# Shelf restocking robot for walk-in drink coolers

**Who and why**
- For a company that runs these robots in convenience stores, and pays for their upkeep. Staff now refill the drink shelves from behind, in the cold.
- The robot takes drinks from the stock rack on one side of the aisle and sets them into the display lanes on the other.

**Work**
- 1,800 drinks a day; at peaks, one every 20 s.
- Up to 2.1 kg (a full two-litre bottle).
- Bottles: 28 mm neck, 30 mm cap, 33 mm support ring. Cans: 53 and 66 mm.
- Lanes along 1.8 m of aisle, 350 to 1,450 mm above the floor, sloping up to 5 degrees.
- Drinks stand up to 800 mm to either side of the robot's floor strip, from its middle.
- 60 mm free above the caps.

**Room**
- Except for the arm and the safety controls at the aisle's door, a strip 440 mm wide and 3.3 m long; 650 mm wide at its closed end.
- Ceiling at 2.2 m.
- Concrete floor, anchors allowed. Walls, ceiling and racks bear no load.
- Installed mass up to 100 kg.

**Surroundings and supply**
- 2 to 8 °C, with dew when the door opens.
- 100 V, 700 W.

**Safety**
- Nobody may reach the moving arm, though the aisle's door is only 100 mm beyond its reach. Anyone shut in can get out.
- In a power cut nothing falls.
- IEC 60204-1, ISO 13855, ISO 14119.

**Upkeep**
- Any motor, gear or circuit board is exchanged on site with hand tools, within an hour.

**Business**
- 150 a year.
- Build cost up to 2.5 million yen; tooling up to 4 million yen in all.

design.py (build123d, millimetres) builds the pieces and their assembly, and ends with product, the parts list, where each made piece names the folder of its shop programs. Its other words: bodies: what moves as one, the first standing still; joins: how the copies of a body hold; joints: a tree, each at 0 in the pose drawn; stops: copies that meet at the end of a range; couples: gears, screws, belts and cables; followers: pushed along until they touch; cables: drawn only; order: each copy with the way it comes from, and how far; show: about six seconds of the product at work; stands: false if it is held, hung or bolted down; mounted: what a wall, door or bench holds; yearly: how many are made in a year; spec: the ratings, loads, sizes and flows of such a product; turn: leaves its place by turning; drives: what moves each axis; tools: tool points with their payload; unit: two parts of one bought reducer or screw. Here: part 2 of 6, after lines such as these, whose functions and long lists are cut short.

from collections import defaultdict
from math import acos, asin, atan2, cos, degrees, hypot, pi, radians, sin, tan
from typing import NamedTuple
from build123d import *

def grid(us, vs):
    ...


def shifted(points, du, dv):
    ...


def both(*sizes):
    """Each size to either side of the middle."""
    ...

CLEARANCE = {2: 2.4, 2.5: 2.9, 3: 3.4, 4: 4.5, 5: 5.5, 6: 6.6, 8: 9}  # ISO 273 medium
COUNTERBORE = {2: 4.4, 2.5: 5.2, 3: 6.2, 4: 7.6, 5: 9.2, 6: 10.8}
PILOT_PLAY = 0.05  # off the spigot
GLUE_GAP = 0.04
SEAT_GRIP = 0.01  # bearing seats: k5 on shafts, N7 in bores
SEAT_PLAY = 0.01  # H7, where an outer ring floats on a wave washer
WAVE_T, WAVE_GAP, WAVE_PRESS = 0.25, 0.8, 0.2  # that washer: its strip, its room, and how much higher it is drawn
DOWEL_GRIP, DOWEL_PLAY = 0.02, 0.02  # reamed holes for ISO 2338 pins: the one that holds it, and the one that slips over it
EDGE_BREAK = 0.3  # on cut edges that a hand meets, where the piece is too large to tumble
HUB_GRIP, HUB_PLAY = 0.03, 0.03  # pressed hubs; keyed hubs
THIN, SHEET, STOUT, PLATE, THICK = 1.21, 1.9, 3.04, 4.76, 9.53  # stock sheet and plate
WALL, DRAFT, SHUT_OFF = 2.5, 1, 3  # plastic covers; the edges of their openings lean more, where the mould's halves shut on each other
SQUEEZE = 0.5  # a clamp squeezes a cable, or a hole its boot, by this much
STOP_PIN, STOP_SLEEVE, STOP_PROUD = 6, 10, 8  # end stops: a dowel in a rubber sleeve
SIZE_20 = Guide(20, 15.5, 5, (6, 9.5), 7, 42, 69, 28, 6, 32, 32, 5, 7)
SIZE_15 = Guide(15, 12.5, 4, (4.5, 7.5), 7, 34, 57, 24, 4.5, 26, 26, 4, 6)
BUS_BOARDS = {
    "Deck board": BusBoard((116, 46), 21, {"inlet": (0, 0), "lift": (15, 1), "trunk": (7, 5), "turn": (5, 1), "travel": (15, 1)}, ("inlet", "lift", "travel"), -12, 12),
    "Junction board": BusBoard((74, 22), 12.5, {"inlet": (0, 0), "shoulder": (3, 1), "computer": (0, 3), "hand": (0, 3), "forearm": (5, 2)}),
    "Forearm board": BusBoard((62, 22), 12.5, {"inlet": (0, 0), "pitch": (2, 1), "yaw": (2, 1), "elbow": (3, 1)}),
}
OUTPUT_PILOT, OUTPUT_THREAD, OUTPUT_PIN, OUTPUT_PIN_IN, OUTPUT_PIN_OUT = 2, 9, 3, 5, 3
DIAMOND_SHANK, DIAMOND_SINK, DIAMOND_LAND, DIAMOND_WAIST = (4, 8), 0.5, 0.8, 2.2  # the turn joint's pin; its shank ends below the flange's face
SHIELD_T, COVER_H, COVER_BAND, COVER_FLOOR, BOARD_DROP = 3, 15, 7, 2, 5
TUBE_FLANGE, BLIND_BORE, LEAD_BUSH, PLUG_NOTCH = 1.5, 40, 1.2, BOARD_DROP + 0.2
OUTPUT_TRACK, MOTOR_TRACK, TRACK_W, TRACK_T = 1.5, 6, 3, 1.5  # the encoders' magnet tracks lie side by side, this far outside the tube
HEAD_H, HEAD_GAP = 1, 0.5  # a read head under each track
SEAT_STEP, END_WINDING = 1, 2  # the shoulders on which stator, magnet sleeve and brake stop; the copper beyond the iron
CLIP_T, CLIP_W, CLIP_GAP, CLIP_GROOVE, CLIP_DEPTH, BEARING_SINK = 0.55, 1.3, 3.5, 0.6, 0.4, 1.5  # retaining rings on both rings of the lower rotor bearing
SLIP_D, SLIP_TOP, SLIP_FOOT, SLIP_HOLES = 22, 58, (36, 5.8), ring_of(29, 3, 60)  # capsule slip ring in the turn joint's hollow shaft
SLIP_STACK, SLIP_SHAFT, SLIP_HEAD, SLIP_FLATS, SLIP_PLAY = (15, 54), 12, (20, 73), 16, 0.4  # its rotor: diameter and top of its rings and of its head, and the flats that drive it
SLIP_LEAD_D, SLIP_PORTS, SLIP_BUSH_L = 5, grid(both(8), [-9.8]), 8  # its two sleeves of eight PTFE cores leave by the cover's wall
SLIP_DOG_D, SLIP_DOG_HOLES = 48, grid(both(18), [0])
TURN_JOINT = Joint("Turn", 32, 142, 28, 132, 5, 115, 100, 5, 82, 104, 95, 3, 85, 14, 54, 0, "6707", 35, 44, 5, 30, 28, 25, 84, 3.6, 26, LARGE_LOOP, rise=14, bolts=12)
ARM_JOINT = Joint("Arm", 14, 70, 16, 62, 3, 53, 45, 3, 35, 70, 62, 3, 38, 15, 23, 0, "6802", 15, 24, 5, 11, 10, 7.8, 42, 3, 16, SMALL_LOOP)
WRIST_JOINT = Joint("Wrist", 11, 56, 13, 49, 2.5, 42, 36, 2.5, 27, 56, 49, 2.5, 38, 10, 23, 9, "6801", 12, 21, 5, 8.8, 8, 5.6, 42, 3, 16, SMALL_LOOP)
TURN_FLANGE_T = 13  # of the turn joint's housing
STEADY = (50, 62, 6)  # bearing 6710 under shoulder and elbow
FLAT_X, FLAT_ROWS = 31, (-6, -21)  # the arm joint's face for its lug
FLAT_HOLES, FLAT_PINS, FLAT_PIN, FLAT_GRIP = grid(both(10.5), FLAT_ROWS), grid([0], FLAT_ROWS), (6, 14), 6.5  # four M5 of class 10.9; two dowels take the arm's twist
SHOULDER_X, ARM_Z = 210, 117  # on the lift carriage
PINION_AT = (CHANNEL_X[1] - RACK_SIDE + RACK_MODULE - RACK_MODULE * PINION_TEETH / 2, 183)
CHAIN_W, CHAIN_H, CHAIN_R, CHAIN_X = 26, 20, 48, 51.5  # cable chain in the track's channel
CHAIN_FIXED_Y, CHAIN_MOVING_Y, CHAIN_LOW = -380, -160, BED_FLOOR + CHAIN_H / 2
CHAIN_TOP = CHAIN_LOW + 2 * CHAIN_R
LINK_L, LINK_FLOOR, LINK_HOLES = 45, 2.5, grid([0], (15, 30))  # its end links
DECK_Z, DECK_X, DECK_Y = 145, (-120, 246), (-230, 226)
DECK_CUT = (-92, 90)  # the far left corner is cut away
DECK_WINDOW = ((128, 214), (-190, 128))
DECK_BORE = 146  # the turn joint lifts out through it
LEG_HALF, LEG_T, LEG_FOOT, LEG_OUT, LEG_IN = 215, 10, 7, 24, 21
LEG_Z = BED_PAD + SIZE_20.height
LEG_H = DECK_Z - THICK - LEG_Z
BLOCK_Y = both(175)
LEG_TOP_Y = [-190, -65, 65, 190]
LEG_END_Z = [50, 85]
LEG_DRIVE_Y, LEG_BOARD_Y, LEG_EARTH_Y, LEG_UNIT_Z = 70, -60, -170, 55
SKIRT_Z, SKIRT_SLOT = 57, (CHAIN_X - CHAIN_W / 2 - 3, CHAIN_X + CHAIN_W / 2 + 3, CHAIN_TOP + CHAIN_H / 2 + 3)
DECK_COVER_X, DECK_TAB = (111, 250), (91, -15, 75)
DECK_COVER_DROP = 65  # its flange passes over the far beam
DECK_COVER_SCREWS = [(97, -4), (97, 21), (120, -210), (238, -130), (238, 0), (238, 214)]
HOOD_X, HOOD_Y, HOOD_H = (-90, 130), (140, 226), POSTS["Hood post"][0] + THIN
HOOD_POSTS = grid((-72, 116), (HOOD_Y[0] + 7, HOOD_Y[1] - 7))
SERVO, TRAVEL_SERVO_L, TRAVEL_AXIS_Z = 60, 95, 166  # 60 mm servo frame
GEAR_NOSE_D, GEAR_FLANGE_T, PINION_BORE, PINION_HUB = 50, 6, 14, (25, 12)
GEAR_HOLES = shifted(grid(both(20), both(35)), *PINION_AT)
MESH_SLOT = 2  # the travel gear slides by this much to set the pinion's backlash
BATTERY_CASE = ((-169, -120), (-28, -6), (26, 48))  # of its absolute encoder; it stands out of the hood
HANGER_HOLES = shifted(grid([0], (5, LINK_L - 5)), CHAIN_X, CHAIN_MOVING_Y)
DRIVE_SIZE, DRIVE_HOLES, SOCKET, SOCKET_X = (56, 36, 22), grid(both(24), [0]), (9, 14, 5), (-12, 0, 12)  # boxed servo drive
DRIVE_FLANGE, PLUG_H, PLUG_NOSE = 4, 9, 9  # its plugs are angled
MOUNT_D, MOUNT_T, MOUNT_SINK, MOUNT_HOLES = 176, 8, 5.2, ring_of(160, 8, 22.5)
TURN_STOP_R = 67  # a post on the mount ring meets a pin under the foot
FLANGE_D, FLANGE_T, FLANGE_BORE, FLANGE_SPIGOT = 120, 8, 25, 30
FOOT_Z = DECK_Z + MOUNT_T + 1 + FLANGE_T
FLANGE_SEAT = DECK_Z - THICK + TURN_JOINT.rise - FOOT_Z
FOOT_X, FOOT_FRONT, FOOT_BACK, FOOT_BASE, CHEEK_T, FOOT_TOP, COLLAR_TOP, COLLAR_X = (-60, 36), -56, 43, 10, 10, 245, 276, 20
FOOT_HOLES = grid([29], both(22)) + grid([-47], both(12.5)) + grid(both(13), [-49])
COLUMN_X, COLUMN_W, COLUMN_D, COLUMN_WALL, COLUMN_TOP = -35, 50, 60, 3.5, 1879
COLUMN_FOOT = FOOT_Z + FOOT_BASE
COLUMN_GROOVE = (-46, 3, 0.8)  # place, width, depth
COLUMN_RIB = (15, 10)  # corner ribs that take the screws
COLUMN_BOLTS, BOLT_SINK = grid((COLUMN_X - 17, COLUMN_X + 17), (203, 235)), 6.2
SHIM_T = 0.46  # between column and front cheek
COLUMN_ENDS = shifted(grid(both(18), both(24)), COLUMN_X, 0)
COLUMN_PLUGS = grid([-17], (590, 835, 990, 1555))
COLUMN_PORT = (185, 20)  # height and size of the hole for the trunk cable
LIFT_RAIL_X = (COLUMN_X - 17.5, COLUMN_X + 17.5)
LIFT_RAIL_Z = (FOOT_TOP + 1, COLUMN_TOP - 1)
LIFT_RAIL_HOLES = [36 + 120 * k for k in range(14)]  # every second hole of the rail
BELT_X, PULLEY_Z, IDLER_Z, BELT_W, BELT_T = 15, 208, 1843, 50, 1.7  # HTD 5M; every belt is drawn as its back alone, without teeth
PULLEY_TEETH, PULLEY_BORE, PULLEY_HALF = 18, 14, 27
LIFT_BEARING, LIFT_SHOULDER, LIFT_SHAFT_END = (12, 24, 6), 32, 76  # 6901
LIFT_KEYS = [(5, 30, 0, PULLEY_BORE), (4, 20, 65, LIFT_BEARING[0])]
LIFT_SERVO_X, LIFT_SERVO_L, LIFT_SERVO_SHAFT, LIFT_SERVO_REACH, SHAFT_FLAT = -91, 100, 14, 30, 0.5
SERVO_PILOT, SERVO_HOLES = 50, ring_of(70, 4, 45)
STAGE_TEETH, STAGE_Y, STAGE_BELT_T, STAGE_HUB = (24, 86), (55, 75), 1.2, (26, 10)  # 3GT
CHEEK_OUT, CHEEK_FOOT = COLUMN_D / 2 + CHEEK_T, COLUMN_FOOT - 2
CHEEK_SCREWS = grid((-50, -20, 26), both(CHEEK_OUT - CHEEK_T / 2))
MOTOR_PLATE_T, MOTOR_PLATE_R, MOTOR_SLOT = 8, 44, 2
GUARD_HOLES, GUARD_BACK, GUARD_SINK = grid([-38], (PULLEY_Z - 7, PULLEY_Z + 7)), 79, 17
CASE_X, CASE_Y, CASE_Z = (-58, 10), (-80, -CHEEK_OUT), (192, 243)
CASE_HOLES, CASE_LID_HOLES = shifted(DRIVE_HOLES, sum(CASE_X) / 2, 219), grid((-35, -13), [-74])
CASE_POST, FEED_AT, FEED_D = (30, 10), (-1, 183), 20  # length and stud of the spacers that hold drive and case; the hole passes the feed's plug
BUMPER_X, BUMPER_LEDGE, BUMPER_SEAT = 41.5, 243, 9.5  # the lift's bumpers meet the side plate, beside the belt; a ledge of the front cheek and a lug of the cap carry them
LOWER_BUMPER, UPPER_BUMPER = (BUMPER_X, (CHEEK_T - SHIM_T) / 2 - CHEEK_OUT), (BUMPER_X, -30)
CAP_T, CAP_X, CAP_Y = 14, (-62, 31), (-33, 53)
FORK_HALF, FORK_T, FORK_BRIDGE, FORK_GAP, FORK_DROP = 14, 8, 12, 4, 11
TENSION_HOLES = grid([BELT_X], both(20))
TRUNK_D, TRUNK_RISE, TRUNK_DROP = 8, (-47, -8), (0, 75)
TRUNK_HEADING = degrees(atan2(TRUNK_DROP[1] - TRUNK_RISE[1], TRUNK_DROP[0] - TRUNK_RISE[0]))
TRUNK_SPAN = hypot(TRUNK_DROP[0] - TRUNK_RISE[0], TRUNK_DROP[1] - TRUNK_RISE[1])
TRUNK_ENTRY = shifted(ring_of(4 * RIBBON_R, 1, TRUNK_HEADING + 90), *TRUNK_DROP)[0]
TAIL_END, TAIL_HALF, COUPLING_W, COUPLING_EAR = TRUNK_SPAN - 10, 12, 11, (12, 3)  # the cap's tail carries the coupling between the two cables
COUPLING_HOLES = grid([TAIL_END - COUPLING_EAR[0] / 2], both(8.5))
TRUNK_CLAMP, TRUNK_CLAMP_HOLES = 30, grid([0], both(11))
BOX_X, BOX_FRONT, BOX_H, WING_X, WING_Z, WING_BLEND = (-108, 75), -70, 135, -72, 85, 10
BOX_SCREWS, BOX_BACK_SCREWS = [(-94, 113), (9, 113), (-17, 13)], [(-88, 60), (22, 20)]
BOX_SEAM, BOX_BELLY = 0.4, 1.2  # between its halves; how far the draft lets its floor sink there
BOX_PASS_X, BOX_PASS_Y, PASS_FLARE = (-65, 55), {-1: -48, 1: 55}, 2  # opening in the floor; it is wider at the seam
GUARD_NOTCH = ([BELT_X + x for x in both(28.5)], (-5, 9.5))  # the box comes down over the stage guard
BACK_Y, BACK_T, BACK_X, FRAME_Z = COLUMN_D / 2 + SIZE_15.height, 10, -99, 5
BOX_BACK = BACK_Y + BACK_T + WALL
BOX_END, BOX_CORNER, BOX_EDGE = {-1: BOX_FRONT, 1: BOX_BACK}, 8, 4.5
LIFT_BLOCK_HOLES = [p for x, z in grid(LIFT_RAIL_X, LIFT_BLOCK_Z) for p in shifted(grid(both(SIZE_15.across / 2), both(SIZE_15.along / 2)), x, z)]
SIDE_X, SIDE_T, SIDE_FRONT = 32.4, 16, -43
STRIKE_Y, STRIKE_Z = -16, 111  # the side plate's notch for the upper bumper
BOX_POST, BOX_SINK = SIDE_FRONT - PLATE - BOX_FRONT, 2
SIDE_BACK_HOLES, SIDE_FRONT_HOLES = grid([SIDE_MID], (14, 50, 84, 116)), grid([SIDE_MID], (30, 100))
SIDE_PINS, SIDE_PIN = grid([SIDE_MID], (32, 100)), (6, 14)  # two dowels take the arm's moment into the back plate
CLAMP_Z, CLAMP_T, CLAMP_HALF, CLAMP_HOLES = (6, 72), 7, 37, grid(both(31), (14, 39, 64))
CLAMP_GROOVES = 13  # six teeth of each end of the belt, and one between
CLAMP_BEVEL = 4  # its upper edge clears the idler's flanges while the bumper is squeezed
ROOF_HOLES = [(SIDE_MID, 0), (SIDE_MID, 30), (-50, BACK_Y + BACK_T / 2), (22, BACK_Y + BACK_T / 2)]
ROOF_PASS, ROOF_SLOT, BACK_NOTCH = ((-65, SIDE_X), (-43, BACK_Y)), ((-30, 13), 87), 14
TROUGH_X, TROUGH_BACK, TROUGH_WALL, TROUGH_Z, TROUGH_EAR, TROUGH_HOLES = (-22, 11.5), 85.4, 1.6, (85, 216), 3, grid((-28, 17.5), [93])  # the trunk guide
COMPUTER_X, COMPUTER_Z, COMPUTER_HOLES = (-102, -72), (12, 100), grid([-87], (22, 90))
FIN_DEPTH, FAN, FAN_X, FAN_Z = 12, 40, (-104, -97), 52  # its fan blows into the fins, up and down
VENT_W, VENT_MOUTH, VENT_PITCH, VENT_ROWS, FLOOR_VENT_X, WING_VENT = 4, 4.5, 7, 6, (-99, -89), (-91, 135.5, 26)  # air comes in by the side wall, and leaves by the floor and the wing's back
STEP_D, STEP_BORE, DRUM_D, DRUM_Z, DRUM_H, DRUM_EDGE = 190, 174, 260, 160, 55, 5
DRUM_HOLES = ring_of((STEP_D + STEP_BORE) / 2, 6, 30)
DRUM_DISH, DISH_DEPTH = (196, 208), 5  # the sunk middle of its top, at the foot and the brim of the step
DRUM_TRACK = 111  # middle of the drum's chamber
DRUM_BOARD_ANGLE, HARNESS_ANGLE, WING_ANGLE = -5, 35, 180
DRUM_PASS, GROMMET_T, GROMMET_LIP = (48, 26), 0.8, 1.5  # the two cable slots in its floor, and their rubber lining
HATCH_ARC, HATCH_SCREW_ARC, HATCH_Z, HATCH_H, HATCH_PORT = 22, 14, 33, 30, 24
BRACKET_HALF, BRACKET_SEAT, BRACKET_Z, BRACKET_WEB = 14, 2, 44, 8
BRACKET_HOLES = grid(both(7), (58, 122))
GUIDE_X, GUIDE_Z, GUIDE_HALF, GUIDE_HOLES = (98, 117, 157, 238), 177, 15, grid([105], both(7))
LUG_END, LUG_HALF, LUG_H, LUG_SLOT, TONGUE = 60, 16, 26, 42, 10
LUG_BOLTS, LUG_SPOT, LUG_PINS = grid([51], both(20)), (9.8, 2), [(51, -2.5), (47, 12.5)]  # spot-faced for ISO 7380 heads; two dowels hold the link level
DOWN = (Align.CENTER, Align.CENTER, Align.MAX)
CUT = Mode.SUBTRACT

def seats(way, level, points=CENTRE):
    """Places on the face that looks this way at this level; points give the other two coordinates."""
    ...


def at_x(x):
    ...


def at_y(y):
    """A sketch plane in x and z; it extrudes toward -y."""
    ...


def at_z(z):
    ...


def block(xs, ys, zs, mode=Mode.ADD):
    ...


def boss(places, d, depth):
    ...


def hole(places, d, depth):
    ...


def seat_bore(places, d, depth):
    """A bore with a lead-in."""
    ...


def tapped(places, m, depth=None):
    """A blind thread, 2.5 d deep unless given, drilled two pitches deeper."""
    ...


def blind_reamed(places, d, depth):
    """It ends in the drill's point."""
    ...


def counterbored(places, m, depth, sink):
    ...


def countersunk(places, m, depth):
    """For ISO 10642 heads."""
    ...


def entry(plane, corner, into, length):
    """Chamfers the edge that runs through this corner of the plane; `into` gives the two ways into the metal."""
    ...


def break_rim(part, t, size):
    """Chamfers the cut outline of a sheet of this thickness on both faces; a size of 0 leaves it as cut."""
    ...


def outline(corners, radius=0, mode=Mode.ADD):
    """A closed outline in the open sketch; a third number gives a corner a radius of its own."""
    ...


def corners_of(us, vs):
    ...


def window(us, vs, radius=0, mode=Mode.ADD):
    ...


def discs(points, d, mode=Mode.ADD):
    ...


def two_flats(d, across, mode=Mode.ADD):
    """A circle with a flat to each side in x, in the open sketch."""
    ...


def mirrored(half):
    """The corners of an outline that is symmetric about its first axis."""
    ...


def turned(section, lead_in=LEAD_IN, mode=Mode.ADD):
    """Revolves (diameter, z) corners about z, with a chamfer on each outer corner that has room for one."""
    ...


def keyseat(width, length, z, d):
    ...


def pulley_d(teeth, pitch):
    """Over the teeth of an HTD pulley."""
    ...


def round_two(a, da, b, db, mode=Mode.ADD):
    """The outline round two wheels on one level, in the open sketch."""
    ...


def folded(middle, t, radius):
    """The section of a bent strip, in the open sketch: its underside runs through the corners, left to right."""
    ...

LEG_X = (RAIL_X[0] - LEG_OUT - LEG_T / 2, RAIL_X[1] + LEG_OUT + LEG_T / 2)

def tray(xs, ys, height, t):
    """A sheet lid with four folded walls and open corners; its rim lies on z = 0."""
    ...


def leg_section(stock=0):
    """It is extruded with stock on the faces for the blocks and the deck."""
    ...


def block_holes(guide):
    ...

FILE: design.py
def make_leg():
    """An angle that reaches under the track cover; its origin lies over the rail."""
    with BuildPart() as part:
        with BuildSketch(at_y(LEG_HALF)):
            outline(leg_section())
        extrude(amount=2 * LEG_HALF)
        chamfer(part.faces().sort_by(Axis.X)[-1].edges(), EDGE_BREAK)
        hole(seats("+z", LEG_FOOT, [p for y in BLOCK_Y for p in shifted(block_holes(SIZE_20), 0, y)]), CLEARANCE[5], LEG_FOOT)
        middle = LEG_OUT + LEG_T / 2
        tapped(seats("+z", LEG_H, grid([middle], LEG_TOP_Y)), 5)
        tapped(seats("+y", LEG_HALF, grid([middle], LEG_END_Z)) + seats("-y", -LEG_HALF, grid([middle], LEG_END_Z)), 4)
        hole(seats("-x", LEG_OUT, shifted(DRIVE_HOLES, LEG_DRIVE_Y, LEG_UNIT_Z)), 3, LEG_T)
        hole(seats("-x", LEG_OUT, shifted(BUS_BOARDS["Deck board"].holes, LEG_BOARD_Y, LEG_UNIT_Z)), 2.5, LEG_T)
        hole(seats("-x", LEG_OUT, [(LEG_EARTH_Y, LEG_UNIT_Z)]), 4, LEG_T)
    return part.part


SKIRT_HOLES = grid(LEG_X, [LEG_Z + z for z in LEG_END_Z])


def make_skirt(edge=EDGE_BREAK):
    """It closes an end of the carriage and works the limit switch; the slot passes the cable chain."""
    (left, right), top = (LEG_X[0] - 7, LEG_X[1] + 7), DECK_Z - THICK - 0.5
    a, b, high = SKIRT_SLOT
    with BuildPart() as part:
        with BuildSketch(at_y(STOUT)):
            outline([(left, SKIRT_Z), (a, SKIRT_Z), (a, high, 4), (b, high, 4), (b, SKIRT_Z), (right, SKIRT_Z), (right, top), (left, top)], 2)
            discs(SKIRT_HOLES, CLEARANCE[4], CUT)
        extrude(amount=STOUT)
        break_rim(part, STOUT, edge)
    return part.part


def make_deck(edge=EDGE_BREAK):
    """Its top face is z = 0."""
    (x0, x1), (y0, y1), (px, py) = DECK_X, DECK_Y, PINION_AT
    with BuildPart() as part:
        with BuildSketch():
            outline([(x0, y0), (x1, y0), (x1, y1), (DECK_CUT[0], y1), DECK_CUT, (x0, DECK_CUT[1])], 5)
            window(*DECK_WINDOW, 10, CUT)
            window((px - SERVO / 2 - TRAVEL_SERVO_L - 3, px - SERVO / 2 + 0.5), (py - SERVO / 2 - 1, py + SERVO / 2 + 1), 2, CUT)  # the travel servo sinks in here
            Circle((DECK_BORE + 0.3) / 2, mode=CUT)
            with Locations(PINION_AT):
                SlotCenterToCenter(MESH_SLOT, GEAR_NOSE_D + 0.3, mode=CUT)
            window((px - SERVO, px), (py - 15, py + 15), mode=CUT)
        extrude(amount=-THICK)
        break_rim(part, THICK, edge)
        countersunk(seats("+z", 0, grid(LEG_X, LEG_TOP_Y)), 5, THICK)
        hole(seats("+z", 0, MOUNT_HOLES), 5, THICK)
        hole(seats("+z", 0, GEAR_HOLES), 5, THICK)
        hole(seats("+z", 0, DECK_COVER_SCREWS + HOOD_POSTS + HANGER_HOLES), 4, THICK)
    return part.part


def make_deck_cover(edge=EDGE_BREAK):
    (x0, x1), (y0, y1), (tab_x, tab_near, tab_far) = DECK_COVER_X, (DECK_Y[0] - 2, DECK_Y[1] + 2), DECK_TAB
    fold = x1 - 3 * SHEET
    with BuildPart() as part:
        with BuildSketch():
            outline([(x0, y0), (fold, y0, 0), (fold, y1, 0), (HOOD_X[1] + 1, y1), (HOOD_X[1] + 1, HOOD_Y[0] - 1), (x0, HOOD_Y[0] - 1),
                     (x0, tab_far), (tab_x, tab_far), (tab_x, tab_near), (x0, tab_near)], 2)
        extrude(amount=SHEET)
        with BuildSketch(at_y(y1)):
            folded([(fold, 0), (x1 - SHEET, 0), (x1 - SHEET, -DECK_COVER_DROP)], SHEET, SHEET)
        extrude(amount=y1 - y0)
        break_rim(part, SHEET, edge)
        hole(seats("+z", SHEET, DECK_COVER_SCREWS), CLEARANCE[4], SHEET)
    return part.part


def make_motor_hood(edge=EDGE_BREAK):
    with BuildPart() as part:
        tray(HOOD_X, HOOD_Y, HOOD_H, THIN)
        hole(seats("+z", HOOD_H, HOOD_POSTS), CLEARANCE[4], THIN)
        _, (near, far), (_, top) = BATTERY_CASE
        block((HOOD_X[0], HOOD_X[0] + THIN), (PINION_AT[1] + near - 1, PINION_AT[1] + far + 1), (0, top + 1), CUT)
        break_rim(part, THIN, edge)
    return part.part


def make_trail_hanger():
    """It hangs under the deck and carries the cable chain's moving end."""
    top, low = DECK_Z - THICK, CHAIN_TOP + CHAIN_H / 2
    with BuildPart() as part:
        with BuildSketch(at_z(low)):
            window([CHAIN_X + x for x in both(CHAIN_W / 2)], (CHAIN_MOVING_Y - 2, CHAIN_MOVING_Y + LINK_L + 2), 3)
        extrude(amount=top - low)
        counterbored(seats("-z", low, HANGER_HOLES), 4, top - low, 4.5)
        hole(seats("-z", low, shifted(LINK_HOLES, CHAIN_X, CHAIN_MOVING_Y)), 4, 5.5)  # heat-set inserts
    return part.part


def make_mount_ring():
    """The turn joint hangs from it, and lifts out with it through the deck; z = 0 is the deck's top."""
    j = TURN_JOINT
    bore = j.output_d + 1.5
    with BuildPart() as part:
        turned([(bore, MOUNT_T), (MOUNT_D, MOUNT_T), (MOUNT_D, 0), (DECK_BORE, 0), (DECK_BORE, -THICK), (bore, -THICK)])
        counterbored(seats("+z", MOUNT_T, j.ring_holes), j.ring_screw, MOUNT_T + THICK, MOUNT_SINK)
        countersunk(seats("+z", MOUNT_T, MOUNT_HOLES), 5, MOUNT_T)
        hole(seats("+z", MOUNT_T, [(TURN_STOP_R, 0)]), STOP_PIN - DOWEL_GRIP, MOUNT_T + THICK)
    return part.part


# ---------------------------------------------------------------- the three sizes of joint
def stator_top(j):
    return -j.bearing_w - 2


def iron_top(j):
    return stator_top(j) - END_WINDING


def brake_top(j):
    return stator_top(j) - j.stator_l - 1


def clip_groove(d, z):
    """(diameter, z) corners of the groove for a retaining ring on a shaft or in a bore of this diameter, from z up."""
    return corners_of([d + side for side in both(2 * CLIP_DEPTH)], (z, z + CLIP_GROOVE))


def shaft_groove(j):
    return clip_groove(j.shaft_d, -j.length - BEARING_SINK - CLIP_GROOVE)


def shield_groove(j):
    return clip_groove(j.bearing_d, j.bearing_w - BEARING_SINK)


def make_housing(j):
    """Stator iron and brake each stop on a shoulder. The upper rotor bearing floats under a wave washer."""
    web, pilot, seat, iron, copper = -j.bearing_w - 1, j.flex_d - PILOT_PLAY, j.bearing_d + SEAT_PLAY, j.stator_d + GLUE_GAP, j.stator_d - 2 * SEAT_STEP
    neck = [(j.d, -TURN_FLANGE_T), (j.body_d, -TURN_FLANGE_T)] if j.body_d < j.d else []
    brake = [(j.mouth + GLUE_GAP, brake_top(j)), (iron, brake_top(j))] if j.brake_l else []
    with BuildPart() as part:
        turned([(j.bearing_d - 3, 2), (pilot, 2), (pilot, 0), (j.d, 0), *neck, (j.body_d, -j.length), (j.mouth + GLUE_GAP, -j.length), *brake, (iron, iron_top(j)), (copper, iron_top(j)), (copper, web),
                (seat, web), (seat, WAVE_GAP - 1), (j.bearing_d - 3, WAVE_GAP - 1)])
        if neck:
            hole(seats("+z", 0, j.ring_holes), j.ring_screw, TURN_FLANGE_T)
        else:
            tapped(seats("+z", 0, j.ring_holes), j.ring_screw, 3.2 * j.ring_screw)
        tapped(seats("-z", -j.length, j.cover_holes), j.cover_screw, (3.6 if j is WRIST_JOINT else 3.2) * j.cover_screw)
        if j is ARM_JOINT:
            block((FLAT_X, j.d), (-j.d, j.d), (-j.length, 0), CUT)
            tapped(seats("+x", FLAT_X, FLAT_HOLES), 5, 10.8)
            blind_reamed(seats("+x", FLAT_X, FLAT_PINS), FLAT_PIN[0] - DOWEL_GRIP, FLAT_PIN[1] / 2 + 1)
    return part.part


def track_face(j):
    """The underside of both encoder rings."""
    return j.rim - BOARD_DROP + HEAD_H + HEAD_GAP


def shaft_end(j):
    return track_face(j) + TRACK_T + 0.4


def disc_flats(j):
    """Across the flats that drive a brake disc."""
    return j.shaft_d + 2 * (SEAT_STEP - SHAFT_FLAT)


def make_rotor_shaft(j):
    """The magnet sleeve stops on its collar."""
    seat, upper, lower, cam = j.shaft_d + SEAT_GRIP, -j.bearing_w - 1, j.bearing_w - j.length - BEARING_SINK, j.shaft_d - 1 + HUB_GRIP
    barrel, collar = j.shaft_d + 2 * SEAT_STEP, j.shaft_d + 4 * SEAT_STEP
    with BuildPart() as part:
        turned([(j.shaft_bore, j.ring_h - 2), (cam, j.ring_h - 2), (cam, 3.5), (seat, 3.5), (seat, upper), (collar, upper), (collar, iron_top(j)), (barrel, iron_top(j)), (barrel, lower),
                (seat, lower), (seat, shaft_end(j)), (j.shaft_bore, shaft_end(j))], 0.3)
        turned(shaft_groove(j), 0, CUT)
        if j.brake_l:
            for side in (-1, 1):
                block((side * disc_flats(j) / 2, side * barrel), both(barrel), (lower, brake_top(j)), CUT)
    return part.part

def make_shield(j):
    """It holds the rotor's fixed bearing between a shoulder and a retaining ring, and carries the driver board; z = 0 is its face on the housing."""
    spigot, pilot, seat = j.mouth + GLUE_GAP - PILOT_PLAY, j.board_d + 1 - PILOT_PLAY, j.bearing_d - SEAT_GRIP
    with BuildPart() as part:
        turned([(seat, j.bearing_w), (spigot, j.bearing_w), (spigot, 0), (j.body_d, 0), (j.body_d, -SHIELD_T), (pilot, -SHIELD_T), (pilot, -SHIELD_T - 1.2),
                (j.board_d - 3, -SHIELD_T - 1.2), (j.board_d - 3, -SHIELD_T), (j.bearing_d - 3, -SHIELD_T), (j.bearing_d - 3, -BEARING_SINK), (seat, -BEARING_SINK)])
        turned(shield_groove(j), 0, CUT)
        hole(seats("+z", 0, j.cover_holes), CLEARANCE[j.cover_screw], SHIELD_T)
        hole(seats("+z", j.bearing_w, [(-lead_radius(j), 0)]), j.lead_d + LEAD_BUSH, j.bearing_w + SHIELD_T)  # motor and brake leads
        tapped(seats("-z", -SHIELD_T, j.board_holes), 2)
    return part.part


def lead_radius(j):
    return j.board_d / 2 - 2 - j.lead_d


def make_joint_cover(j):
    """It goes on over the driver board once the motor is plugged in; z = 0 is its rim. The turn joint's carries the slip ring."""
    floor, foot = COVER_FLOOR - COVER_H, [(j.body_d, -COVER_H)]
    if j is ARM_JOINT:
        race = STEADY[2] - COVER_H
        foot = [(j.body_d, -COVER_BAND), (STEADY[0] + 3, -COVER_BAND), (STEADY[0] + 3, race), (STEADY[0] + SEAT_GRIP, race), (STEADY[0] + SEAT_GRIP, -COVER_H)]
    with BuildPart() as part:
        turned([(j.board_d + 1, 0), (j.body_d, 0), *foot, (0, -COVER_H), (0, floor), (j.board_d + 1, floor)])
        if j is ARM_JOINT:
            counterbored(seats("-z", -COVER_BAND, j.cover_holes), j.cover_screw, COVER_BAND, 3.2)
        else:
            hole(seats("+z", 0, j.cover_holes), CLEARANCE[j.cover_screw], COVER_H)
        block((0, j.body_d), both(j.socket_w / 2 + 0.3), (-PLUG_NOTCH, 0), CUT)
        if j is TURN_JOINT:
            hole(seats("+z", floor, SLIP_HOLES), CLEARANCE[3], COVER_FLOOR)
            hole(seats("+x", j.body_d / 2, SLIP_PORTS), SLIP_LEAD_D + LEAD_BUSH, j.body_d / 4)
    return part.part


def make_encoder_tube(j):
    """It brings the output's angle down to the board."""
    flange, top, end = j.flex_d + 3 - GLUE_GAP, j.ring_h + TUBE_FLANGE, track_face(j)
    mouth = [(j.tube_bore, end + BLIND_BORE), (0, end + BLIND_BORE), (0, top)] if j is ARM_JOINT else [(j.tube_bore, top)]  # shut where it looks up into the open
    with BuildPart() as part:
        turned([(flange, top), (flange, j.ring_h), (j.tube_d, j.ring_h), (j.tube_d, end), (j.tube_bore, end), *mouth], 0.3)
    return part.part


# ---------------------------------------------------------------- column
def make_foot_flange():
    """z = 0 is its top face, under the foot."""
    j = TURN_JOINT
    seat, pilot = FLANGE_SEAT, j.flex_d + 3 - PILOT_PLAY
    with BuildPart() as part:
        turned([(FLANGE_BORE, 2), (FLANGE_SPIGOT - PILOT_PLAY, 2), (FLANGE_SPIGOT - PILOT_PLAY, 0), (FLANGE_D, 0), (FLANGE_D, -FLANGE_T), (j.output_d, -FLANGE_T),
                (j.output_d, seat), (pilot, seat), (pilot, seat - OUTPUT_PILOT), (FLANGE_BORE, seat - OUTPUT_PILOT)])
        counterbored(seats("+z", 0, j.output_holes), 5, -seat, 5.5)
        blind_reamed(seats("-z", seat, j.output_pin), DIAMOND_SHANK[0] - DOWEL_GRIP, DIAMOND_SINK + DIAMOND_SHANK[1])  # the pin's shank is caught between this floor and the gear
        hole(seats("+z", 0, FOOT_HOLES), 6, OUTPUT_PILOT - seat)
        tapped(seats("-z", seat - OUTPUT_PILOT, SLIP_DOG_HOLES), 3)
    return part.part


def make_slip_ring_dog():
    """Under the foot flange, it takes the slip ring's rotor round by its flats, with play, so that the leads carry no torque."""
    with BuildPart() as part:
        with BuildSketch():
            Circle(SLIP_DOG_D / 2)
            two_flats(SLIP_HEAD[0] + 2 * SLIP_PLAY, SLIP_FLATS + 2 * SLIP_PLAY, CUT)
            discs(SLIP_DOG_HOLES, CLEARANCE[3], CUT)
        extrude(amount=SHEET)
    return part.part


def make_foot_plate():
    """The column stands on it, between two cheeks that sit in its grooves."""
    x0, x1 = FOOT_X
    with BuildPart() as part:
        with BuildSketch(at_z(FOOT_Z)):
            outline([(x0, FOOT_BACK), *mirrored([(x0, 9, 7), (-TURN_STOP_R - 8, 9, 6)]), (x0, -CHEEK_OUT), (-20, FOOT_FRONT, 6), (20, FOOT_FRONT, 6), (x1, -CHEEK_OUT), (x1, FOOT_BACK)])
        extrude(amount=FOOT_BASE)
        hole(seats("-z", FOOT_Z, [(-TURN_STOP_R, 0)]), STOP_PIN - DOWEL_GRIP, FOOT_BASE)
        for side in (1, -1):
            block(FOOT_X, (side * COLUMN_D / 2, side * (CHEEK_OUT + PILOT_PLAY)), (CHEEK_FOOT, COLUMN_FOOT), CUT)
        seat_bore(seats("-z", FOOT_Z), FLANGE_SPIGOT, FOOT_BASE)
        hole(seats("-z", FOOT_Z, FOOT_HOLES), CLEARANCE[6], FOOT_BASE)
        countersunk(seats("-z", FOOT_Z, CHEEK_SCREWS), 5, FOOT_BASE)
    return part.part


def foot_cheek(side, corners):
    """It grips the column and carries a bearing of the belt pulley."""
    way, out = "+y" if side > 0 else "-y", side * CHEEK_OUT
    with BuildSketch(at_y(max(out, side * COLUMN_D / 2))) as shape:
        outline([(FOOT_X[0], CHEEK_FOOT), (FOOT_X[1], CHEEK_FOOT), *corners])
    extrude(shape.sketch, CHEEK_T)
    seat_bore(seats(way, out, [(BELT_X, PULLEY_Z)]), LIFT_BEARING[1] - SEAT_GRIP, CHEEK_OUT - LIFT_SHOULDER)
    hole(seats(way, out, [(BELT_X, PULLEY_Z)]), LIFT_BEARING[1] - 3, CHEEK_T)
    hole(seats(way, out, COLUMN_BOLTS), CLEARANCE[6], CHEEK_T)
    tapped(seats("-z", CHEEK_FOOT, [p for p in CHEEK_SCREWS if p[1] * side > 0]), 5, 13.5)


def make_front_cheek():
    tip = BUMPER_X + BUMPER_SEAT
    with BuildPart() as part:
        foot_cheek(-1, [(FOOT_X[1], BUMPER_LEDGE - 30, 7), (tip, BUMPER_LEDGE - 15, 3), (tip, BUMPER_LEDGE, 1), (COLLAR_X, BUMPER_LEDGE, 7), (COLLAR_X, COLLAR_TOP, 3), (FOOT_X[0], COLLAR_TOP, 3)])
        hole(seats("-y", -CHEEK_OUT, COLUMN_BOLTS), COUNTERBORE[6], BOLT_SINK)
        hole(seats("-y", -CHEEK_OUT, CASE_HOLES), 3, CHEEK_T)
        hole(seats("-y", -CHEEK_OUT, [FEED_AT]), FEED_D, CHEEK_T)
        tapped(seats("+z", BUMPER_LEDGE, [LOWER_BUMPER]), 6, 9)
        block((FOOT_X[0], tip), (-COLUMN_D / 2 - SHIM_T, 0), (COLUMN_FOOT, COLLAR_TOP), CUT)
        entry(at_x(FOOT_X[0]), (-COLUMN_D / 2 - SHIM_T, COLLAR_TOP), (-1, -1), FOOT_X[1] - FOOT_X[0])
    return part.part


def make_column_shim():
    """The column drops between the cheeks with play. This slides in after it; thinner and thicker ones suit the extrusion's tolerance."""
    with BuildPart() as part:
        with BuildSketch(at_y(-COLUMN_D / 2)):
            window([COLUMN_X + x for x in both(COLUMN_W / 2 - 1)], (COLUMN_FOOT, COLLAR_TOP - 2), 1)
            discs(COLUMN_BOLTS, CLEARANCE[6], CUT)
        extrude(amount=SHIM_T)
    return part.part


def make_back_cheek():
    with BuildPart() as part:
        foot_cheek(1, [(FOOT_X[1], FOOT_TOP, 3), (FOOT_X[0], FOOT_TOP)])
        entry(at_x(FOOT_X[0]), (COLUMN_D / 2, FOOT_TOP), (1, -1), FOOT_X[1] - FOOT_X[0])
    return part.part


def column_section():
    """Outside and inside of the extrusion."""
    (a, b), d, (groove, wide, deep), (rib_w, rib_d) = (COLUMN_X - COLUMN_W / 2, COLUMN_X + COLUMN_W / 2), COLUMN_D / 2, COLUMN_GROOVE, COLUMN_RIB
    outside = [(a + 1, -d), (groove - wide / 2, -d), (groove, deep - d), (groove + wide / 2, -d), (b - 1, -d), (b, 1 - d), (b, d), (a, d), (a, 1 - d)]
    t, rib = COLUMN_WALL, d - rib_d - 1
    inside = mirrored([(a + t, rib), (a + rib_w - 3, rib), (a + rib_w, d - t), (b - rib_w, d - t), (b - rib_w + 3, rib), (b - t, rib)])
    return outside, inside


def make_column():
    outside, inside = column_section()
    with BuildPart() as part:
        with BuildSketch(at_z(COLUMN_FOOT)):
            outline(outside)
            outline(inside, mode=CUT)
        extrude(amount=COLUMN_TOP - COLUMN_FOOT)
        # These threads are drilled through the column's own two rails, so their pitch error doesn't count; the rails are marked and stay with it.
        hole(seats("+y", COLUMN_D / 2, grid(LIFT_RAIL_X, [LIFT_RAIL_Z[0] + z for z in LIFT_RAIL_HOLES])), SIZE_15.rail_screw, COLUMN_RIB[1] + 1)
        hole(seats("+y", COLUMN_D / 2, COLUMN_BOLTS), CLEARANCE[6], COLUMN_D)
        tapped(seats("-y", -COLUMN_D / 2, COLUMN_PLUGS), 3, 7)
        tapped(seats("+z", COLUMN_TOP, COLUMN_ENDS), 5, 14)
        hole(seats("+x", COLUMN_X + COLUMN_W / 2, [(0, COLUMN_PORT[0])]), COLUMN_PORT[1], COLUMN_WALL)
    return part.part


def make_lift_shaft():
    """Along z; z = 0 is the middle of the belt."""
    seat, hub, front = LIFT_BEARING[0] + SEAT_GRIP, PULLEY_BORE, -LIFT_SHOULDER - LIFT_BEARING[2]
    with BuildPart() as part:
        turned([(0, front), (seat, front), (seat, -LIFT_SHOULDER), (hub, -LIFT_SHOULDER), (hub, LIFT_SHOULDER), (seat, LIFT_SHOULDER), (seat, LIFT_SHAFT_END), (0, LIFT_SHAFT_END)], 0.3)
        for key in LIFT_KEYS:
            keyseat(*key)
    return part.part


def make_motor_plate():
    """It closes the first belt's guard; the servo slides in its slots to tension that belt."""
    back, half, low = CHEEK_OUT + MOTOR_PLATE_T, SERVO / 2, COLUMN_FOOT + 2
    end, top = BELT_X + MOTOR_PLATE_R, PULLEY_Z + MOTOR_PLATE_R - 2
    with BuildPart() as part:
        with BuildSketch(at_y(back)):
            outline([(LIFT_SERVO_X - half, low), (end, low, 24), (end, top, MOTOR_PLATE_R), (3, top, 12), (-9, FOOT_TOP, 8),
                     (FOOT_X[0], FOOT_TOP, 2), (FOOT_X[0] - 7, PULLEY_Z + half, 8), (LIFT_SERVO_X - half, PULLEY_Z + half)], 4)
            discs([(BELT_X, PULLEY_Z)], 20, CUT)
            with Locations((LIFT_SERVO_X, PULLEY_Z)):
                SlotCenterToCenter(MOTOR_SLOT, SERVO_PILOT + 0.2, mode=CUT)
                with Locations(*SERVO_HOLES):
                    SlotCenterToCenter(MOTOR_SLOT, CLEARANCE[4], mode=CUT)
        extrude(amount=MOTOR_PLATE_T)
        hole(seats("+y", back, COLUMN_BOLTS), 6, MOTOR_PLATE_T)
        hole(seats("+y", back, GUARD_HOLES), 3, MOTOR_PLATE_T)
    return part.part


def make_stage_guard():
    plate = CHEEK_OUT + MOTOR_PLATE_T
    small, large = (LIFT_SERVO_X, PULLEY_Z), (BELT_X, PULLEY_Z)
    inside = [pulley_d(n, 3) + 2 * STAGE_BELT_T + 1.6 for n in STAGE_TEETH]
    with BuildPart() as part:
        with BuildSketch(at_y(GUARD_BACK)):
            round_two(small, inside[0] + 8, large, inside[1] + 3)
        extrude(amount=GUARD_BACK - plate)
        with BuildSketch(at_y(GUARD_BACK - 2)):
            round_two(small, inside[0] + 4, large, inside[1])
        extrude(amount=GUARD_BACK - plate, mode=CUT)
        boss(seats("+y", GUARD_BACK, GUARD_HOLES), 9, GUARD_BACK - plate)
        counterbored(seats("+y", GUARD_BACK, GUARD_HOLES), 3, GUARD_BACK - plate, GUARD_SINK)
        hole(seats("-y", plate, COLUMN_BOLTS), 8, 4)
        hole(seats("-y", plate, shifted(SERVO_HOLES, *small)), 11, 5)
    return part.part


def make_drive_case():
    """It covers the lift's servo drive, which is bolted to the cheek and plugged in first. The leads leave by its open underside."""
    (x0, x1), (y0, y1), (z0, z1) = CASE_X, CASE_Y, CASE_Z
    reach = y1 - DRIVE_FLANGE - CASE_POST[0] - y0
    with BuildPart() as part:
        with BuildSketch(at_z(z0)):
            outline([(x0, y0, 2), (x1, y0, 2), (x1, y1), (x0, y1)])
            window((x0 + WALL, x1 - WALL), (y0 + WALL, y1), mode=CUT)
        extrude(amount=z1 - z0)
        for x, y in CASE_LID_HOLES:
            block((x - 4, x + 4), (y0, y + 3.5), (z1 - 8, z1))
        hole(seats("+z", z1, CASE_LID_HOLES), 4, 5.5)  # heat-set inserts
        boss(seats("-y", y0, CASE_HOLES), 9, reach)
        hole(seats("-y", y0, CASE_HOLES), CLEARANCE[3], reach)
    return part.part


def make_case_lid():
    with BuildPart() as part:
        with BuildSketch():
            window(CASE_X, (CASE_Y[0], CASE_Y[1] - 0.5), 2)
            discs(CASE_LID_HOLES, CLEARANCE[3], CUT)
        extrude(amount=SHEET)
    return part.part


ALONG_TRUNK = Pos(*TRUNK_RISE, 0) * Rot(0, 0, TRUNK_HEADING)


def make_top_cap():
    """z = 0 is its face on the column. The trunk cable crosses it in a groove to the coupling on its tail."""
    (x0, x1), (y0, y1), wide = CAP_X, CAP_Y, TRUNK_D + 1
    tip, (near, far) = BUMPER_X + BUMPER_SEAT, (UPPER_BUMPER[1] + y for y in both(BUMPER_SEAT))
    right, left = (tuple((ALONG_TRUNK * Pos(TAIL_END, v, 0)).position)[:2] for v in both(TAIL_HALF))
    root = lambda x, y: (x - (y - y1) / tan(radians(TRUNK_HEADING)), y1, 3.5)
    with BuildPart() as part:
        with BuildSketch():
            outline([(x0, y0), (x1 - 7, y0, 7), (x1, near), (tip, near), (tip, far), (x1, far, 7), (x1, y1), root(*right), (*right, 2), (*left, 2), root(*left), (x0, y1)], 5)
        extrude(amount=CAP_T)
        with BuildSketch(at_z(CAP_T)):
            with Locations(ALONG_TRUNK):
                window((-wide / 2, TRUNK_SPAN), both(wide / 2), wide / 2 - 0.01)
        extrude(amount=SQUEEZE - TRUNK_D, mode=CUT)
        with BuildSketch():
            with Locations(ALONG_TRUNK):
                window((-wide / 2, 22), both(wide / 2), wide / 2 - 0.01)
        extrude(amount=CAP_T, mode=CUT)
        counterbored(seats("+z", CAP_T, COLUMN_ENDS + TENSION_HOLES), 5, CAP_T, 5.5)
        hole(seats("+z", CAP_T, [UPPER_BUMPER]), 6, CAP_T)
        tapped([ALONG_TRUNK * p for p in seats("+z", CAP_T, shifted(TRUNK_CLAMP_HOLES, TRUNK_CLAMP, 0) + COUPLING_HOLES)], 3)
    return part.part


def make_trunk_clamp():
    """The white knob on the cap; it presses the trunk cable into its groove."""
    with BuildPart() as part:
        with BuildSketch():
            SlotOverall(30, 16, rotation=90)
        extrude(amount=4)
        Cylinder(7.5, 22, align=(Align.CENTER, Align.CENTER, Align.MIN))
        fillet(part.edges().sort_by(Axis.Z)[-1], 2)
        hole(seats("+z", 4, TRUNK_CLAMP_HOLES), CLEARANCE[3], 4)
        hole(seats("-z", 0), 10, 19)
    return part.part


def make_idler_fork():
    """z = 0 is the idler's axis. Two screws draw it up to the cap and tension the lift belt."""
    top, out = COLUMN_TOP - FORK_GAP - IDLER_Z, PULLEY_HALF + 0.5 + FORK_T
    with BuildPart() as part:
        with BuildSketch(at_x(-FORK_HALF)):
            window(both(out), (-FORK_DROP, top), 2)
            window(both(out - FORK_T), (-FORK_DROP - 10, top - FORK_BRIDGE), 3.5, CUT)
        extrude(amount=2 * FORK_HALF)
        hole(seats("+z", top, shifted(TENSION_HOLES, -BELT_X, 0)), 5, FORK_BRIDGE)
        counterbored(seats("-y", -out), 6, FORK_T, 4)
        hole(seats("+y", out), 6, FORK_T)
    return part.part


# ---------------------------------------------------------------- lift carriage
def make_back_plate():
    back, (a, b) = BACK_Y + BACK_T, ROOF_SLOT[0]
    with BuildPart() as part:
        with BuildSketch(at_y(back)):
            outline([(BACK_X, FRAME_Z + 5), (BACK_X + 5, FRAME_Z), (SIDE_X + SIDE_T, FRAME_Z), (SIDE_X + SIDE_T, BOX_H), (b, BOX_H), (b, BOX_H - BACK_NOTCH, 7), (a, BOX_H - BACK_NOTCH, 7),
                     (a, BOX_H), (-62, BOX_H), (-74, COMPUTER_Z[1] + 12, 7), (BACK_X, COMPUTER_Z[1] + 4, 4)])
        extrude(amount=BACK_T)
        counterbored(seats("+y", back, LIFT_BLOCK_HOLES), 4, BACK_T, 5)
        counterbored(seats("+y", back, SIDE_BACK_HOLES), 5, BACK_T, 5.5)
        hole(seats("+y", back, SIDE_PINS), SIDE_PIN[0] - DOWEL_GRIP, BACK_T)
        counterbored(seats("+y", back, COMPUTER_HOLES), 3, BACK_T, 5)
        hole(seats("+y", back, BOX_BACK_SCREWS + TROUGH_HOLES), 3, BACK_T)
        tapped(seats("+z", BOX_H, ROOF_HOLES[2:]), 4)
    return part.part


def make_side_plate():
    """It takes the belt on its inner face and the shoulder bracket on its outer one, and its edges meet the bumpers."""
    out = SIDE_X + SIDE_T
    with BuildPart() as part:
        with BuildSketch(at_x(SIDE_X)):
            outline([(SIDE_FRONT, FRAME_Z), (BACK_Y, FRAME_Z), (BACK_Y, BOX_H), (STRIKE_Y, BOX_H), (STRIKE_Y, STRIKE_Z, 7), (SIDE_FRONT, STRIKE_Z)])
        extrude(amount=SIDE_T)
        block((out - BRACKET_SEAT, out), both(BRACKET_HALF + PILOT_PLAY), (0, BOX_H), CUT)
        with BuildSketch(at_x(SIDE_X)):
            window((BRACKET_HALF + 6, BACK_Y - 17), (CLAMP_Z[1] + 8, 112), 7)
        extrude(amount=SIDE_T, mode=CUT)
        counterbored(seats("-x", SIDE_X, BRACKET_HOLES), 5, SIDE_T, 5.5)
        counterbored(seats("+x", out, CLAMP_HOLES), 4, SIDE_T, 4.5)
        tapped(seats("+y", BACK_Y, SIDE_BACK_HOLES), 5, 13.5)
        blind_reamed(seats("+y", BACK_Y, SIDE_PINS), SIDE_PIN[0] + DOWEL_PLAY, SIDE_PIN[1] / 2 + 1)
        tapped(seats("-y", SIDE_FRONT, SIDE_FRONT_HOLES), 4)
        tapped(seats("+z", BOX_H, ROOF_HOLES[:2]), 4)
    return part.part


def make_belt_clamp():
    """It holds both ends of the lift belt by their teeth."""
    face, foot = BELT_X + pulley_d(PULLEY_TEETH, 5) / 2, SIDE_X - SHEET
    with BuildPart() as part:
        block((face - CLAMP_T, foot), both(CLAMP_HALF), CLAMP_Z)
        chamfer(part.edges().group_by(Axis.Z)[-1].sort_by(Axis.X)[0], CLAMP_BEVEL)
        block((face, foot), both(BELT_W / 2 + 2), CLAMP_Z, CUT)
        with BuildSketch(at_x(face)):
            with Locations((0, sum(CLAMP_Z) / 2)), GridLocations(0, 5, 1, CLAMP_GROOVES):
                SlotOverall(BELT_W + 3.6, 3.4)
        extrude(amount=-2.2, mode=CUT)
        hole(seats("+x", foot, CLAMP_HOLES), 4, foot - face + CLAMP_T)
    return part.part


def make_clamp_plate():
    """It backs the belt in its clamp."""
    with BuildPart() as part:
        with BuildSketch(at_x(SIDE_X - SHEET)):
            window(both(CLAMP_HALF), CLAMP_Z, 2)
            discs(CLAMP_HOLES, CLEARANCE[4], CUT)
        extrude(amount=SHEET)
    return part.part


def make_front_plate():
    with BuildPart() as part:
        with BuildSketch(at_y(SIDE_FRONT)):
            window((COMPUTER_X[0], SIDE_X + SIDE_T), (FRAME_Z + 2, 122), 5)
            window((-70, 26), (28, 100), 10, CUT)
            discs(SIDE_FRONT_HOLES, CLEARANCE[4], CUT)
            discs(COMPUTER_HOLES, CLEARANCE[3], CUT)
            discs(BOX_SCREWS, 3, CUT)
        extrude(amount=PLATE)
    return part.part


def drafted(side, to, corners, draft=DRAFT):
    """An outline in x and z, drawn from the box's seam to this y; it narrows with the mould's draft."""
    with BuildSketch(at_y(side * BOX_SEAM / 2), mode=Mode.PRIVATE) as rim:
        outline(corners)
    extrude(rim.sketch, abs(to) - BOX_SEAM / 2, dir=(0, side, 0), taper=draft)


def box_body(side, inset=0):
    """Half of the carriage box as a solid, with the wing that leads cables up into the drum."""
    end = BOX_END[side] - side * inset
    left, right, low, high = BOX_X[0] + inset, BOX_X[1] - inset, inset - BOX_BELLY, BOX_H - inset
    with BuildPart(mode=Mode.PRIVATE) as wing:
        top, edge, under, run, lean = DRUM_Z - 0.3 + inset, WING_X - inset, WING_Z + inset, 14, 3 - 0.6 * inset
        drafted(side, end, [(-DRUM_D, top), (edge, top), (edge, BOX_H + lean, WING_BLEND + inset), (edge + run, BOX_H + lean - 8), (edge + run, under - run),
                            (BOX_X[0] - lean + 8, under - run), (BOX_X[0] - lean, under, WING_BLEND + inset), (-DRUM_D, under)])
        Cylinder(DRUM_D / 2 - inset, 3 * DRUM_Z, mode=Mode.INTERSECT)
        if inset:  # inside, its curved wall blends into floor and end wall
            edges = wing.faces().sort_by(Axis.X)[0].edges()
            fillet([e for e in edges.sort_by(Axis.Z)[:-1] if abs(e.center().Y) > BOX_SEAM], WALL / 2)
    with BuildPart(mode=Mode.PRIVATE) as body:
        drafted(side, end, [(x, z, BOX_CORNER - inset) for x, z in corners_of((left, right), (low, high))])
        fillet(body.faces().sort_by(Axis.Y, reverse=side > 0)[0].edges(), BOX_EDGE - inset)
        add(wing.part)
    return body.part


def box_openings(side):
    """What the mould's core keeps open in one half of the box."""
    inside, top = BOX_END[side] - side * WALL, DRUM_Z + 2 * WALL
    lean = abs(inside) * tan(radians(SHUT_OFF))
    brim, wing = BOX_X[1] - BOX_CORNER - 3, WING_X - WALL - abs(inside) * tan(radians(DRAFT)) + lean
    with BuildPart(mode=Mode.PRIVATE) as openings:
        for right, low, radius in ((brim, BOX_H - 4 * WALL, STEP_D / 2 - 2), (WING_X + WING_BLEND, BOX_H - lean, (STEP_D + 1) / 2), (wing, BOX_H, DRUM_D / 2 - WALL)):  # for roof plate, step ring and drum
            with BuildPart(mode=Mode.PRIVATE) as roof:
                drafted(side, inside, corners_of((-DRUM_D, right), (low, top)), SHUT_OFF)
                Cylinder(radius, 3 * DRUM_Z, mode=Mode.INTERSECT)
            add(roof.part)
        for xs in ((BOX_PASS_X[0] - PASS_FLARE, BOX_PASS_X[1] + PASS_FLARE), FLOOR_VENT_X):
            drafted(side, BOX_PASS_Y[side], corners_of(xs, both(2.5 * WALL)), SHUT_OFF)
        for row in range(VENT_ROWS):
            z = FAN_Z + VENT_PITCH * (row - (VENT_ROWS - 1) / 2)
            drafted(side, FAN / 2 - 2, corners_of([BOX_X[0] + x for x in both(2 * WALL)], [z + dz for dz in both(VENT_MOUTH / 2)]), SHUT_OFF)
        drafted(side, BRACKET_HALF + 0.6, corners_of((SIDE_X, BOX_X[1] + WALL), (BRACKET_Z - 1.5, BOX_H + WALL)), SHUT_OFF)
        if side > 0:
            drafted(side, BOX_BACK, corners_of(*GUARD_NOTCH), SHUT_OFF)
    return openings.part


def box_half(side):
    add(box_body(side))
    add(box_body(side, WALL), mode=CUT)
    add(box_openings(side), mode=CUT)
    hole(seats("+z", DRUM_Z), STEP_D + 1, DRUM_Z - BOX_H)

def make_box_front():
    with BuildPart() as part:
        box_half(-1)
        with Locations(*seats("-y", BOX_FRONT + WALL, BOX_SCREWS)):
            Cone(3.6, 4.6, BOX_POST - WALL, align=DOWN)
            Cone(CLEARANCE[3] / 2 + 0.2, CLEARANCE[3] / 2, BOX_POST - WALL, align=DOWN, mode=CUT)
        counterbored(seats("-y", BOX_FRONT, BOX_SCREWS), 3, WALL, BOX_SINK)
    return part.part


def make_box_back():
    with BuildPart() as part:
        box_half(1)
        hole(seats("+y", BOX_BACK, BOX_BACK_SCREWS + TROUGH_HOLES), CLEARANCE[3], WALL)
        block(ROOF_SLOT[0], (BACK_Y, BOX_BACK), (BOX_H - BACK_NOTCH, BOX_H), CUT)  # for the cap's tail
        with BuildSketch(at_y(BOX_BACK)):  # vents
            with Locations(WING_VENT[:2]), GridLocations(0, VENT_PITCH, 1, VENT_ROWS):
                SlotOverall(WING_VENT[2], VENT_W)
        extrude(amount=WALL, mode=CUT)
    return part.part


def make_trunk_guide():
    """A smooth trough on the box's back. It leads the travelling cable's falling leg past roof plate and drum, and the cap's tail enters its open side."""
    (x0, x1), (z0, z1), t, ((left, ear_z), (right, _)) = TROUGH_X, TROUGH_Z, TROUGH_WALL, TROUGH_HOLES
    with BuildPart() as part:
        with BuildSketch(at_z(z0)):
            folded([(x0 + t, BOX_BACK), (x0 + t, TROUGH_BACK - t), (x1 - t, TROUGH_BACK - t), (x1 - t, BOX_BACK)], t, 8 - t)
        extrude(amount=z1 - z0)
        fillet([e for e in part.edges().filter_by(Plane.XY) if e.center().Y > BOX_BACK + 1], 0.45 * t)
        for xs in ((left - 5, x0 + t), (x1 - t, right + 5)):
            block(xs, (BOX_BACK, BOX_BACK + TROUGH_EAR), (ear_z - 6, ear_z + 24))
        hole(seats("-y", BOX_BACK, TROUGH_HOLES), CLEARANCE[3], TROUGH_EAR)
    return part.part


def make_roof_plate():
    """It carries the drum; column, cap, upper bumper and trunk guide pass through it."""
    ((x0, x1), (y0, y1)), ((a, b), end) = ROOF_PASS, ROOF_SLOT
    with BuildPart() as part:
        with BuildSketch():
            Circle(STEP_D / 2)
            outline([(x0, y0), (BOX_PASS_X[1], y0), (BOX_PASS_X[1], STRIKE_Y), (x1, STRIKE_Y), (x1, y1 + 1), (b, y1 + 1), (b, end, 10), (a, end, 10), (a, y1 + 1), (x0, y1 + 1)], 3, CUT)
            discs(DRUM_HOLES, 4, CUT)
            discs(ROOF_HOLES, CLEARANCE[4], CUT)
        extrude(amount=PLATE)
    return part.part


def make_drum_ring(height):
    with BuildPart() as part:
        turned([(STEP_BORE, 0), (STEP_D, 0), (STEP_D, height), (STEP_BORE, height)])
        hole(seats("+z", height, DRUM_HOLES), CLEARANCE[4], height)
    return part.part


def make_step_ring():
    return make_drum_ring(DRUM_Z - BOX_H - PLATE)


def make_drum_core():
    return make_drum_ring(DRUM_H - DISH_DEPTH - STOUT - SHEET)


def on_drum(angle):
    """A place in the drum's chamber; x runs round it."""
    return Rot(0, 0, angle) * Pos(DRUM_TRACK, 0, 0) * Rot(0, 0, 90)


def make_drum_floor():
    with BuildPart() as part:
        with BuildSketch():
            Circle(DRUM_D / 2 - SHEET - 0.4)
            Circle(STEP_BORE / 2, mode=CUT)
            discs(DRUM_HOLES, CLEARANCE[4], CUT)
            discs([TRUNK_ENTRY], 20.3, CUT)  # M20 gland
            with Locations(on_drum(WING_ANGLE), on_drum(HARNESS_ANGLE)):
                SlotOverall(*DRUM_PASS, mode=CUT)
            with Locations(on_drum(DRUM_BOARD_ANGLE)):
                discs(BUS_BOARDS["Junction board"].holes, 2.5, CUT)
        extrude(amount=STOUT)
    return part.part


def hatch_seats(d):
    return [Rot(0, 0, angle) * seats("+x", d / 2, [(0, HATCH_Z)])[0] for angle in both(HATCH_SCREW_ARC)]


def make_drum():
    """A spun cup, open below; the screw heads lie in its dished top. z = 0 is its rim."""
    inside, top = DRUM_D / 2 - SHEET, DRUM_H - SHEET
    with BuildPart() as part:
        with BuildSketch(Plane.XZ):
            folded([(STEP_BORE / 2, top - DISH_DEPTH), (DRUM_DISH[0] / 2, top - DISH_DEPTH), (DRUM_DISH[1] / 2, top), (inside, top), (inside, 0)], SHEET, DRUM_EDGE)
        revolve(axis=Axis.Z)
        hole(seats("+z", DRUM_H - DISH_DEPTH, DRUM_HOLES), CLEARANCE[4], SHEET)
        hole(hatch_seats(DRUM_D), 5, 2 * SHEET)  # rivet nuts
        hole(seats("+x", DRUM_D / 2, [(0, HATCH_Z)]), HATCH_PORT, 2 * SHEET)
    return part.part


def make_hatch():
    """It covers a port through which the junction board's plugs are checked."""
    with BuildPart() as part:
        with BuildSketch(at_z(HATCH_Z - HATCH_H / 2)):
            Circle(DRUM_D / 2 + 2)
            Circle(DRUM_D / 2, mode=CUT)
        extrude(amount=HATCH_H)
        with BuildSketch(at_x(0)):
            with Locations((0, HATCH_Z)):
                RectangleRounded(DRUM_D * sin(radians(HATCH_ARC)), HATCH_H - 0.2, 4)
        extrude(amount=DRUM_D, mode=Mode.INTERSECT)
        hole(hatch_seats(DRUM_D + 4), CLEARANCE[3], 3)
    return part.part


def make_bracket():
    """The ribbed link from the lift carriage to the shoulder."""
    root, lug = SIDE_X + SIDE_T - BRACKET_SEAT, SHOULDER_X - LUG_END
    low, high, step, knee = ARM_Z - LUG_H, ARM_Z + LUG_H, 128, 124
    with BuildPart() as part:
        with BuildSketch(at_y(BRACKET_HALF)):
            outline([(root, BRACKET_Z), (knee, BRACKET_Z, 8), (lug, low - 8, 8), (lug, high), (lug - 4, high), (lug - 12, step, 7), (knee + 3, step, 7), (knee - 3, BOX_H), (root, BOX_H)])
        extrude(amount=2 * BRACKET_HALF)
        block((lug, SHOULDER_X - LUG_SLOT - 0.5), both((TONGUE - PILOT_PLAY) / 2), (low, high))
        for face in (BRACKET_HALF, -BRACKET_WEB / 2):
            with BuildSketch(at_y(face)):
                outline([(root + 19, 104), (knee - 3, 104), (knee - 3, 121), (root + 19, 121)], 3.5)
                outline([(root + 42, 100), (knee - 3, 100), (knee - 3, 66)], 3.5)
                outline([(root + 19, 100), (root + 36, 100), (knee - 3, 60), (knee - 3, 49), (knee - 10, 49), (root + 19, 91)], 3.5)
                outline([(root + 19, 85), (knee - 17, 49), (root + 19, 49)], 3.5)
                outline([(knee + 1, 56), (lug - 5, 86), (lug - 5, 123), (knee + 1, 123)], 3.5)
            extrude(amount=BRACKET_HALF - BRACKET_WEB / 2, mode=CUT)
        tapped(seats("-x", root, BRACKET_HOLES), 5, 13.5)
        tapped(seats("+z", BOX_H, GUIDE_HOLES), 3)
        hole(seats("+y", TONGUE, [(SHOULDER_X - x, ARM_Z + z) for x, z in LUG_BOLTS]), CLEARANCE[5], 2 * TONGUE)
        hole(seats("+y", TONGUE, [(SHOULDER_X - x, ARM_Z + z) for x, z in LUG_PINS]), 4 + DOWEL_PLAY, 2 * TONGUE)
    return part.part


def make_cable_guide():
    """It keeps the harness down over the shoulder."""
    start, foot, knee, end = GUIDE_X
    with BuildPart() as part:
        with BuildSketch(at_y(GUIDE_HALF)):
            folded([(start, BOX_H), (foot, BOX_H), (knee, GUIDE_Z), (end, GUIDE_Z)], STOUT, STOUT)
        extrude(amount=2 * GUIDE_HALF)
        fillet(part.edges().filter_by(Axis.Z).group_by(Axis.X)[-1], GUIDE_HALF - 1)
        hole(seats("+z", BOX_H + STOUT, GUIDE_HOLES), CLEARANCE[3], STOUT)
    return part.part
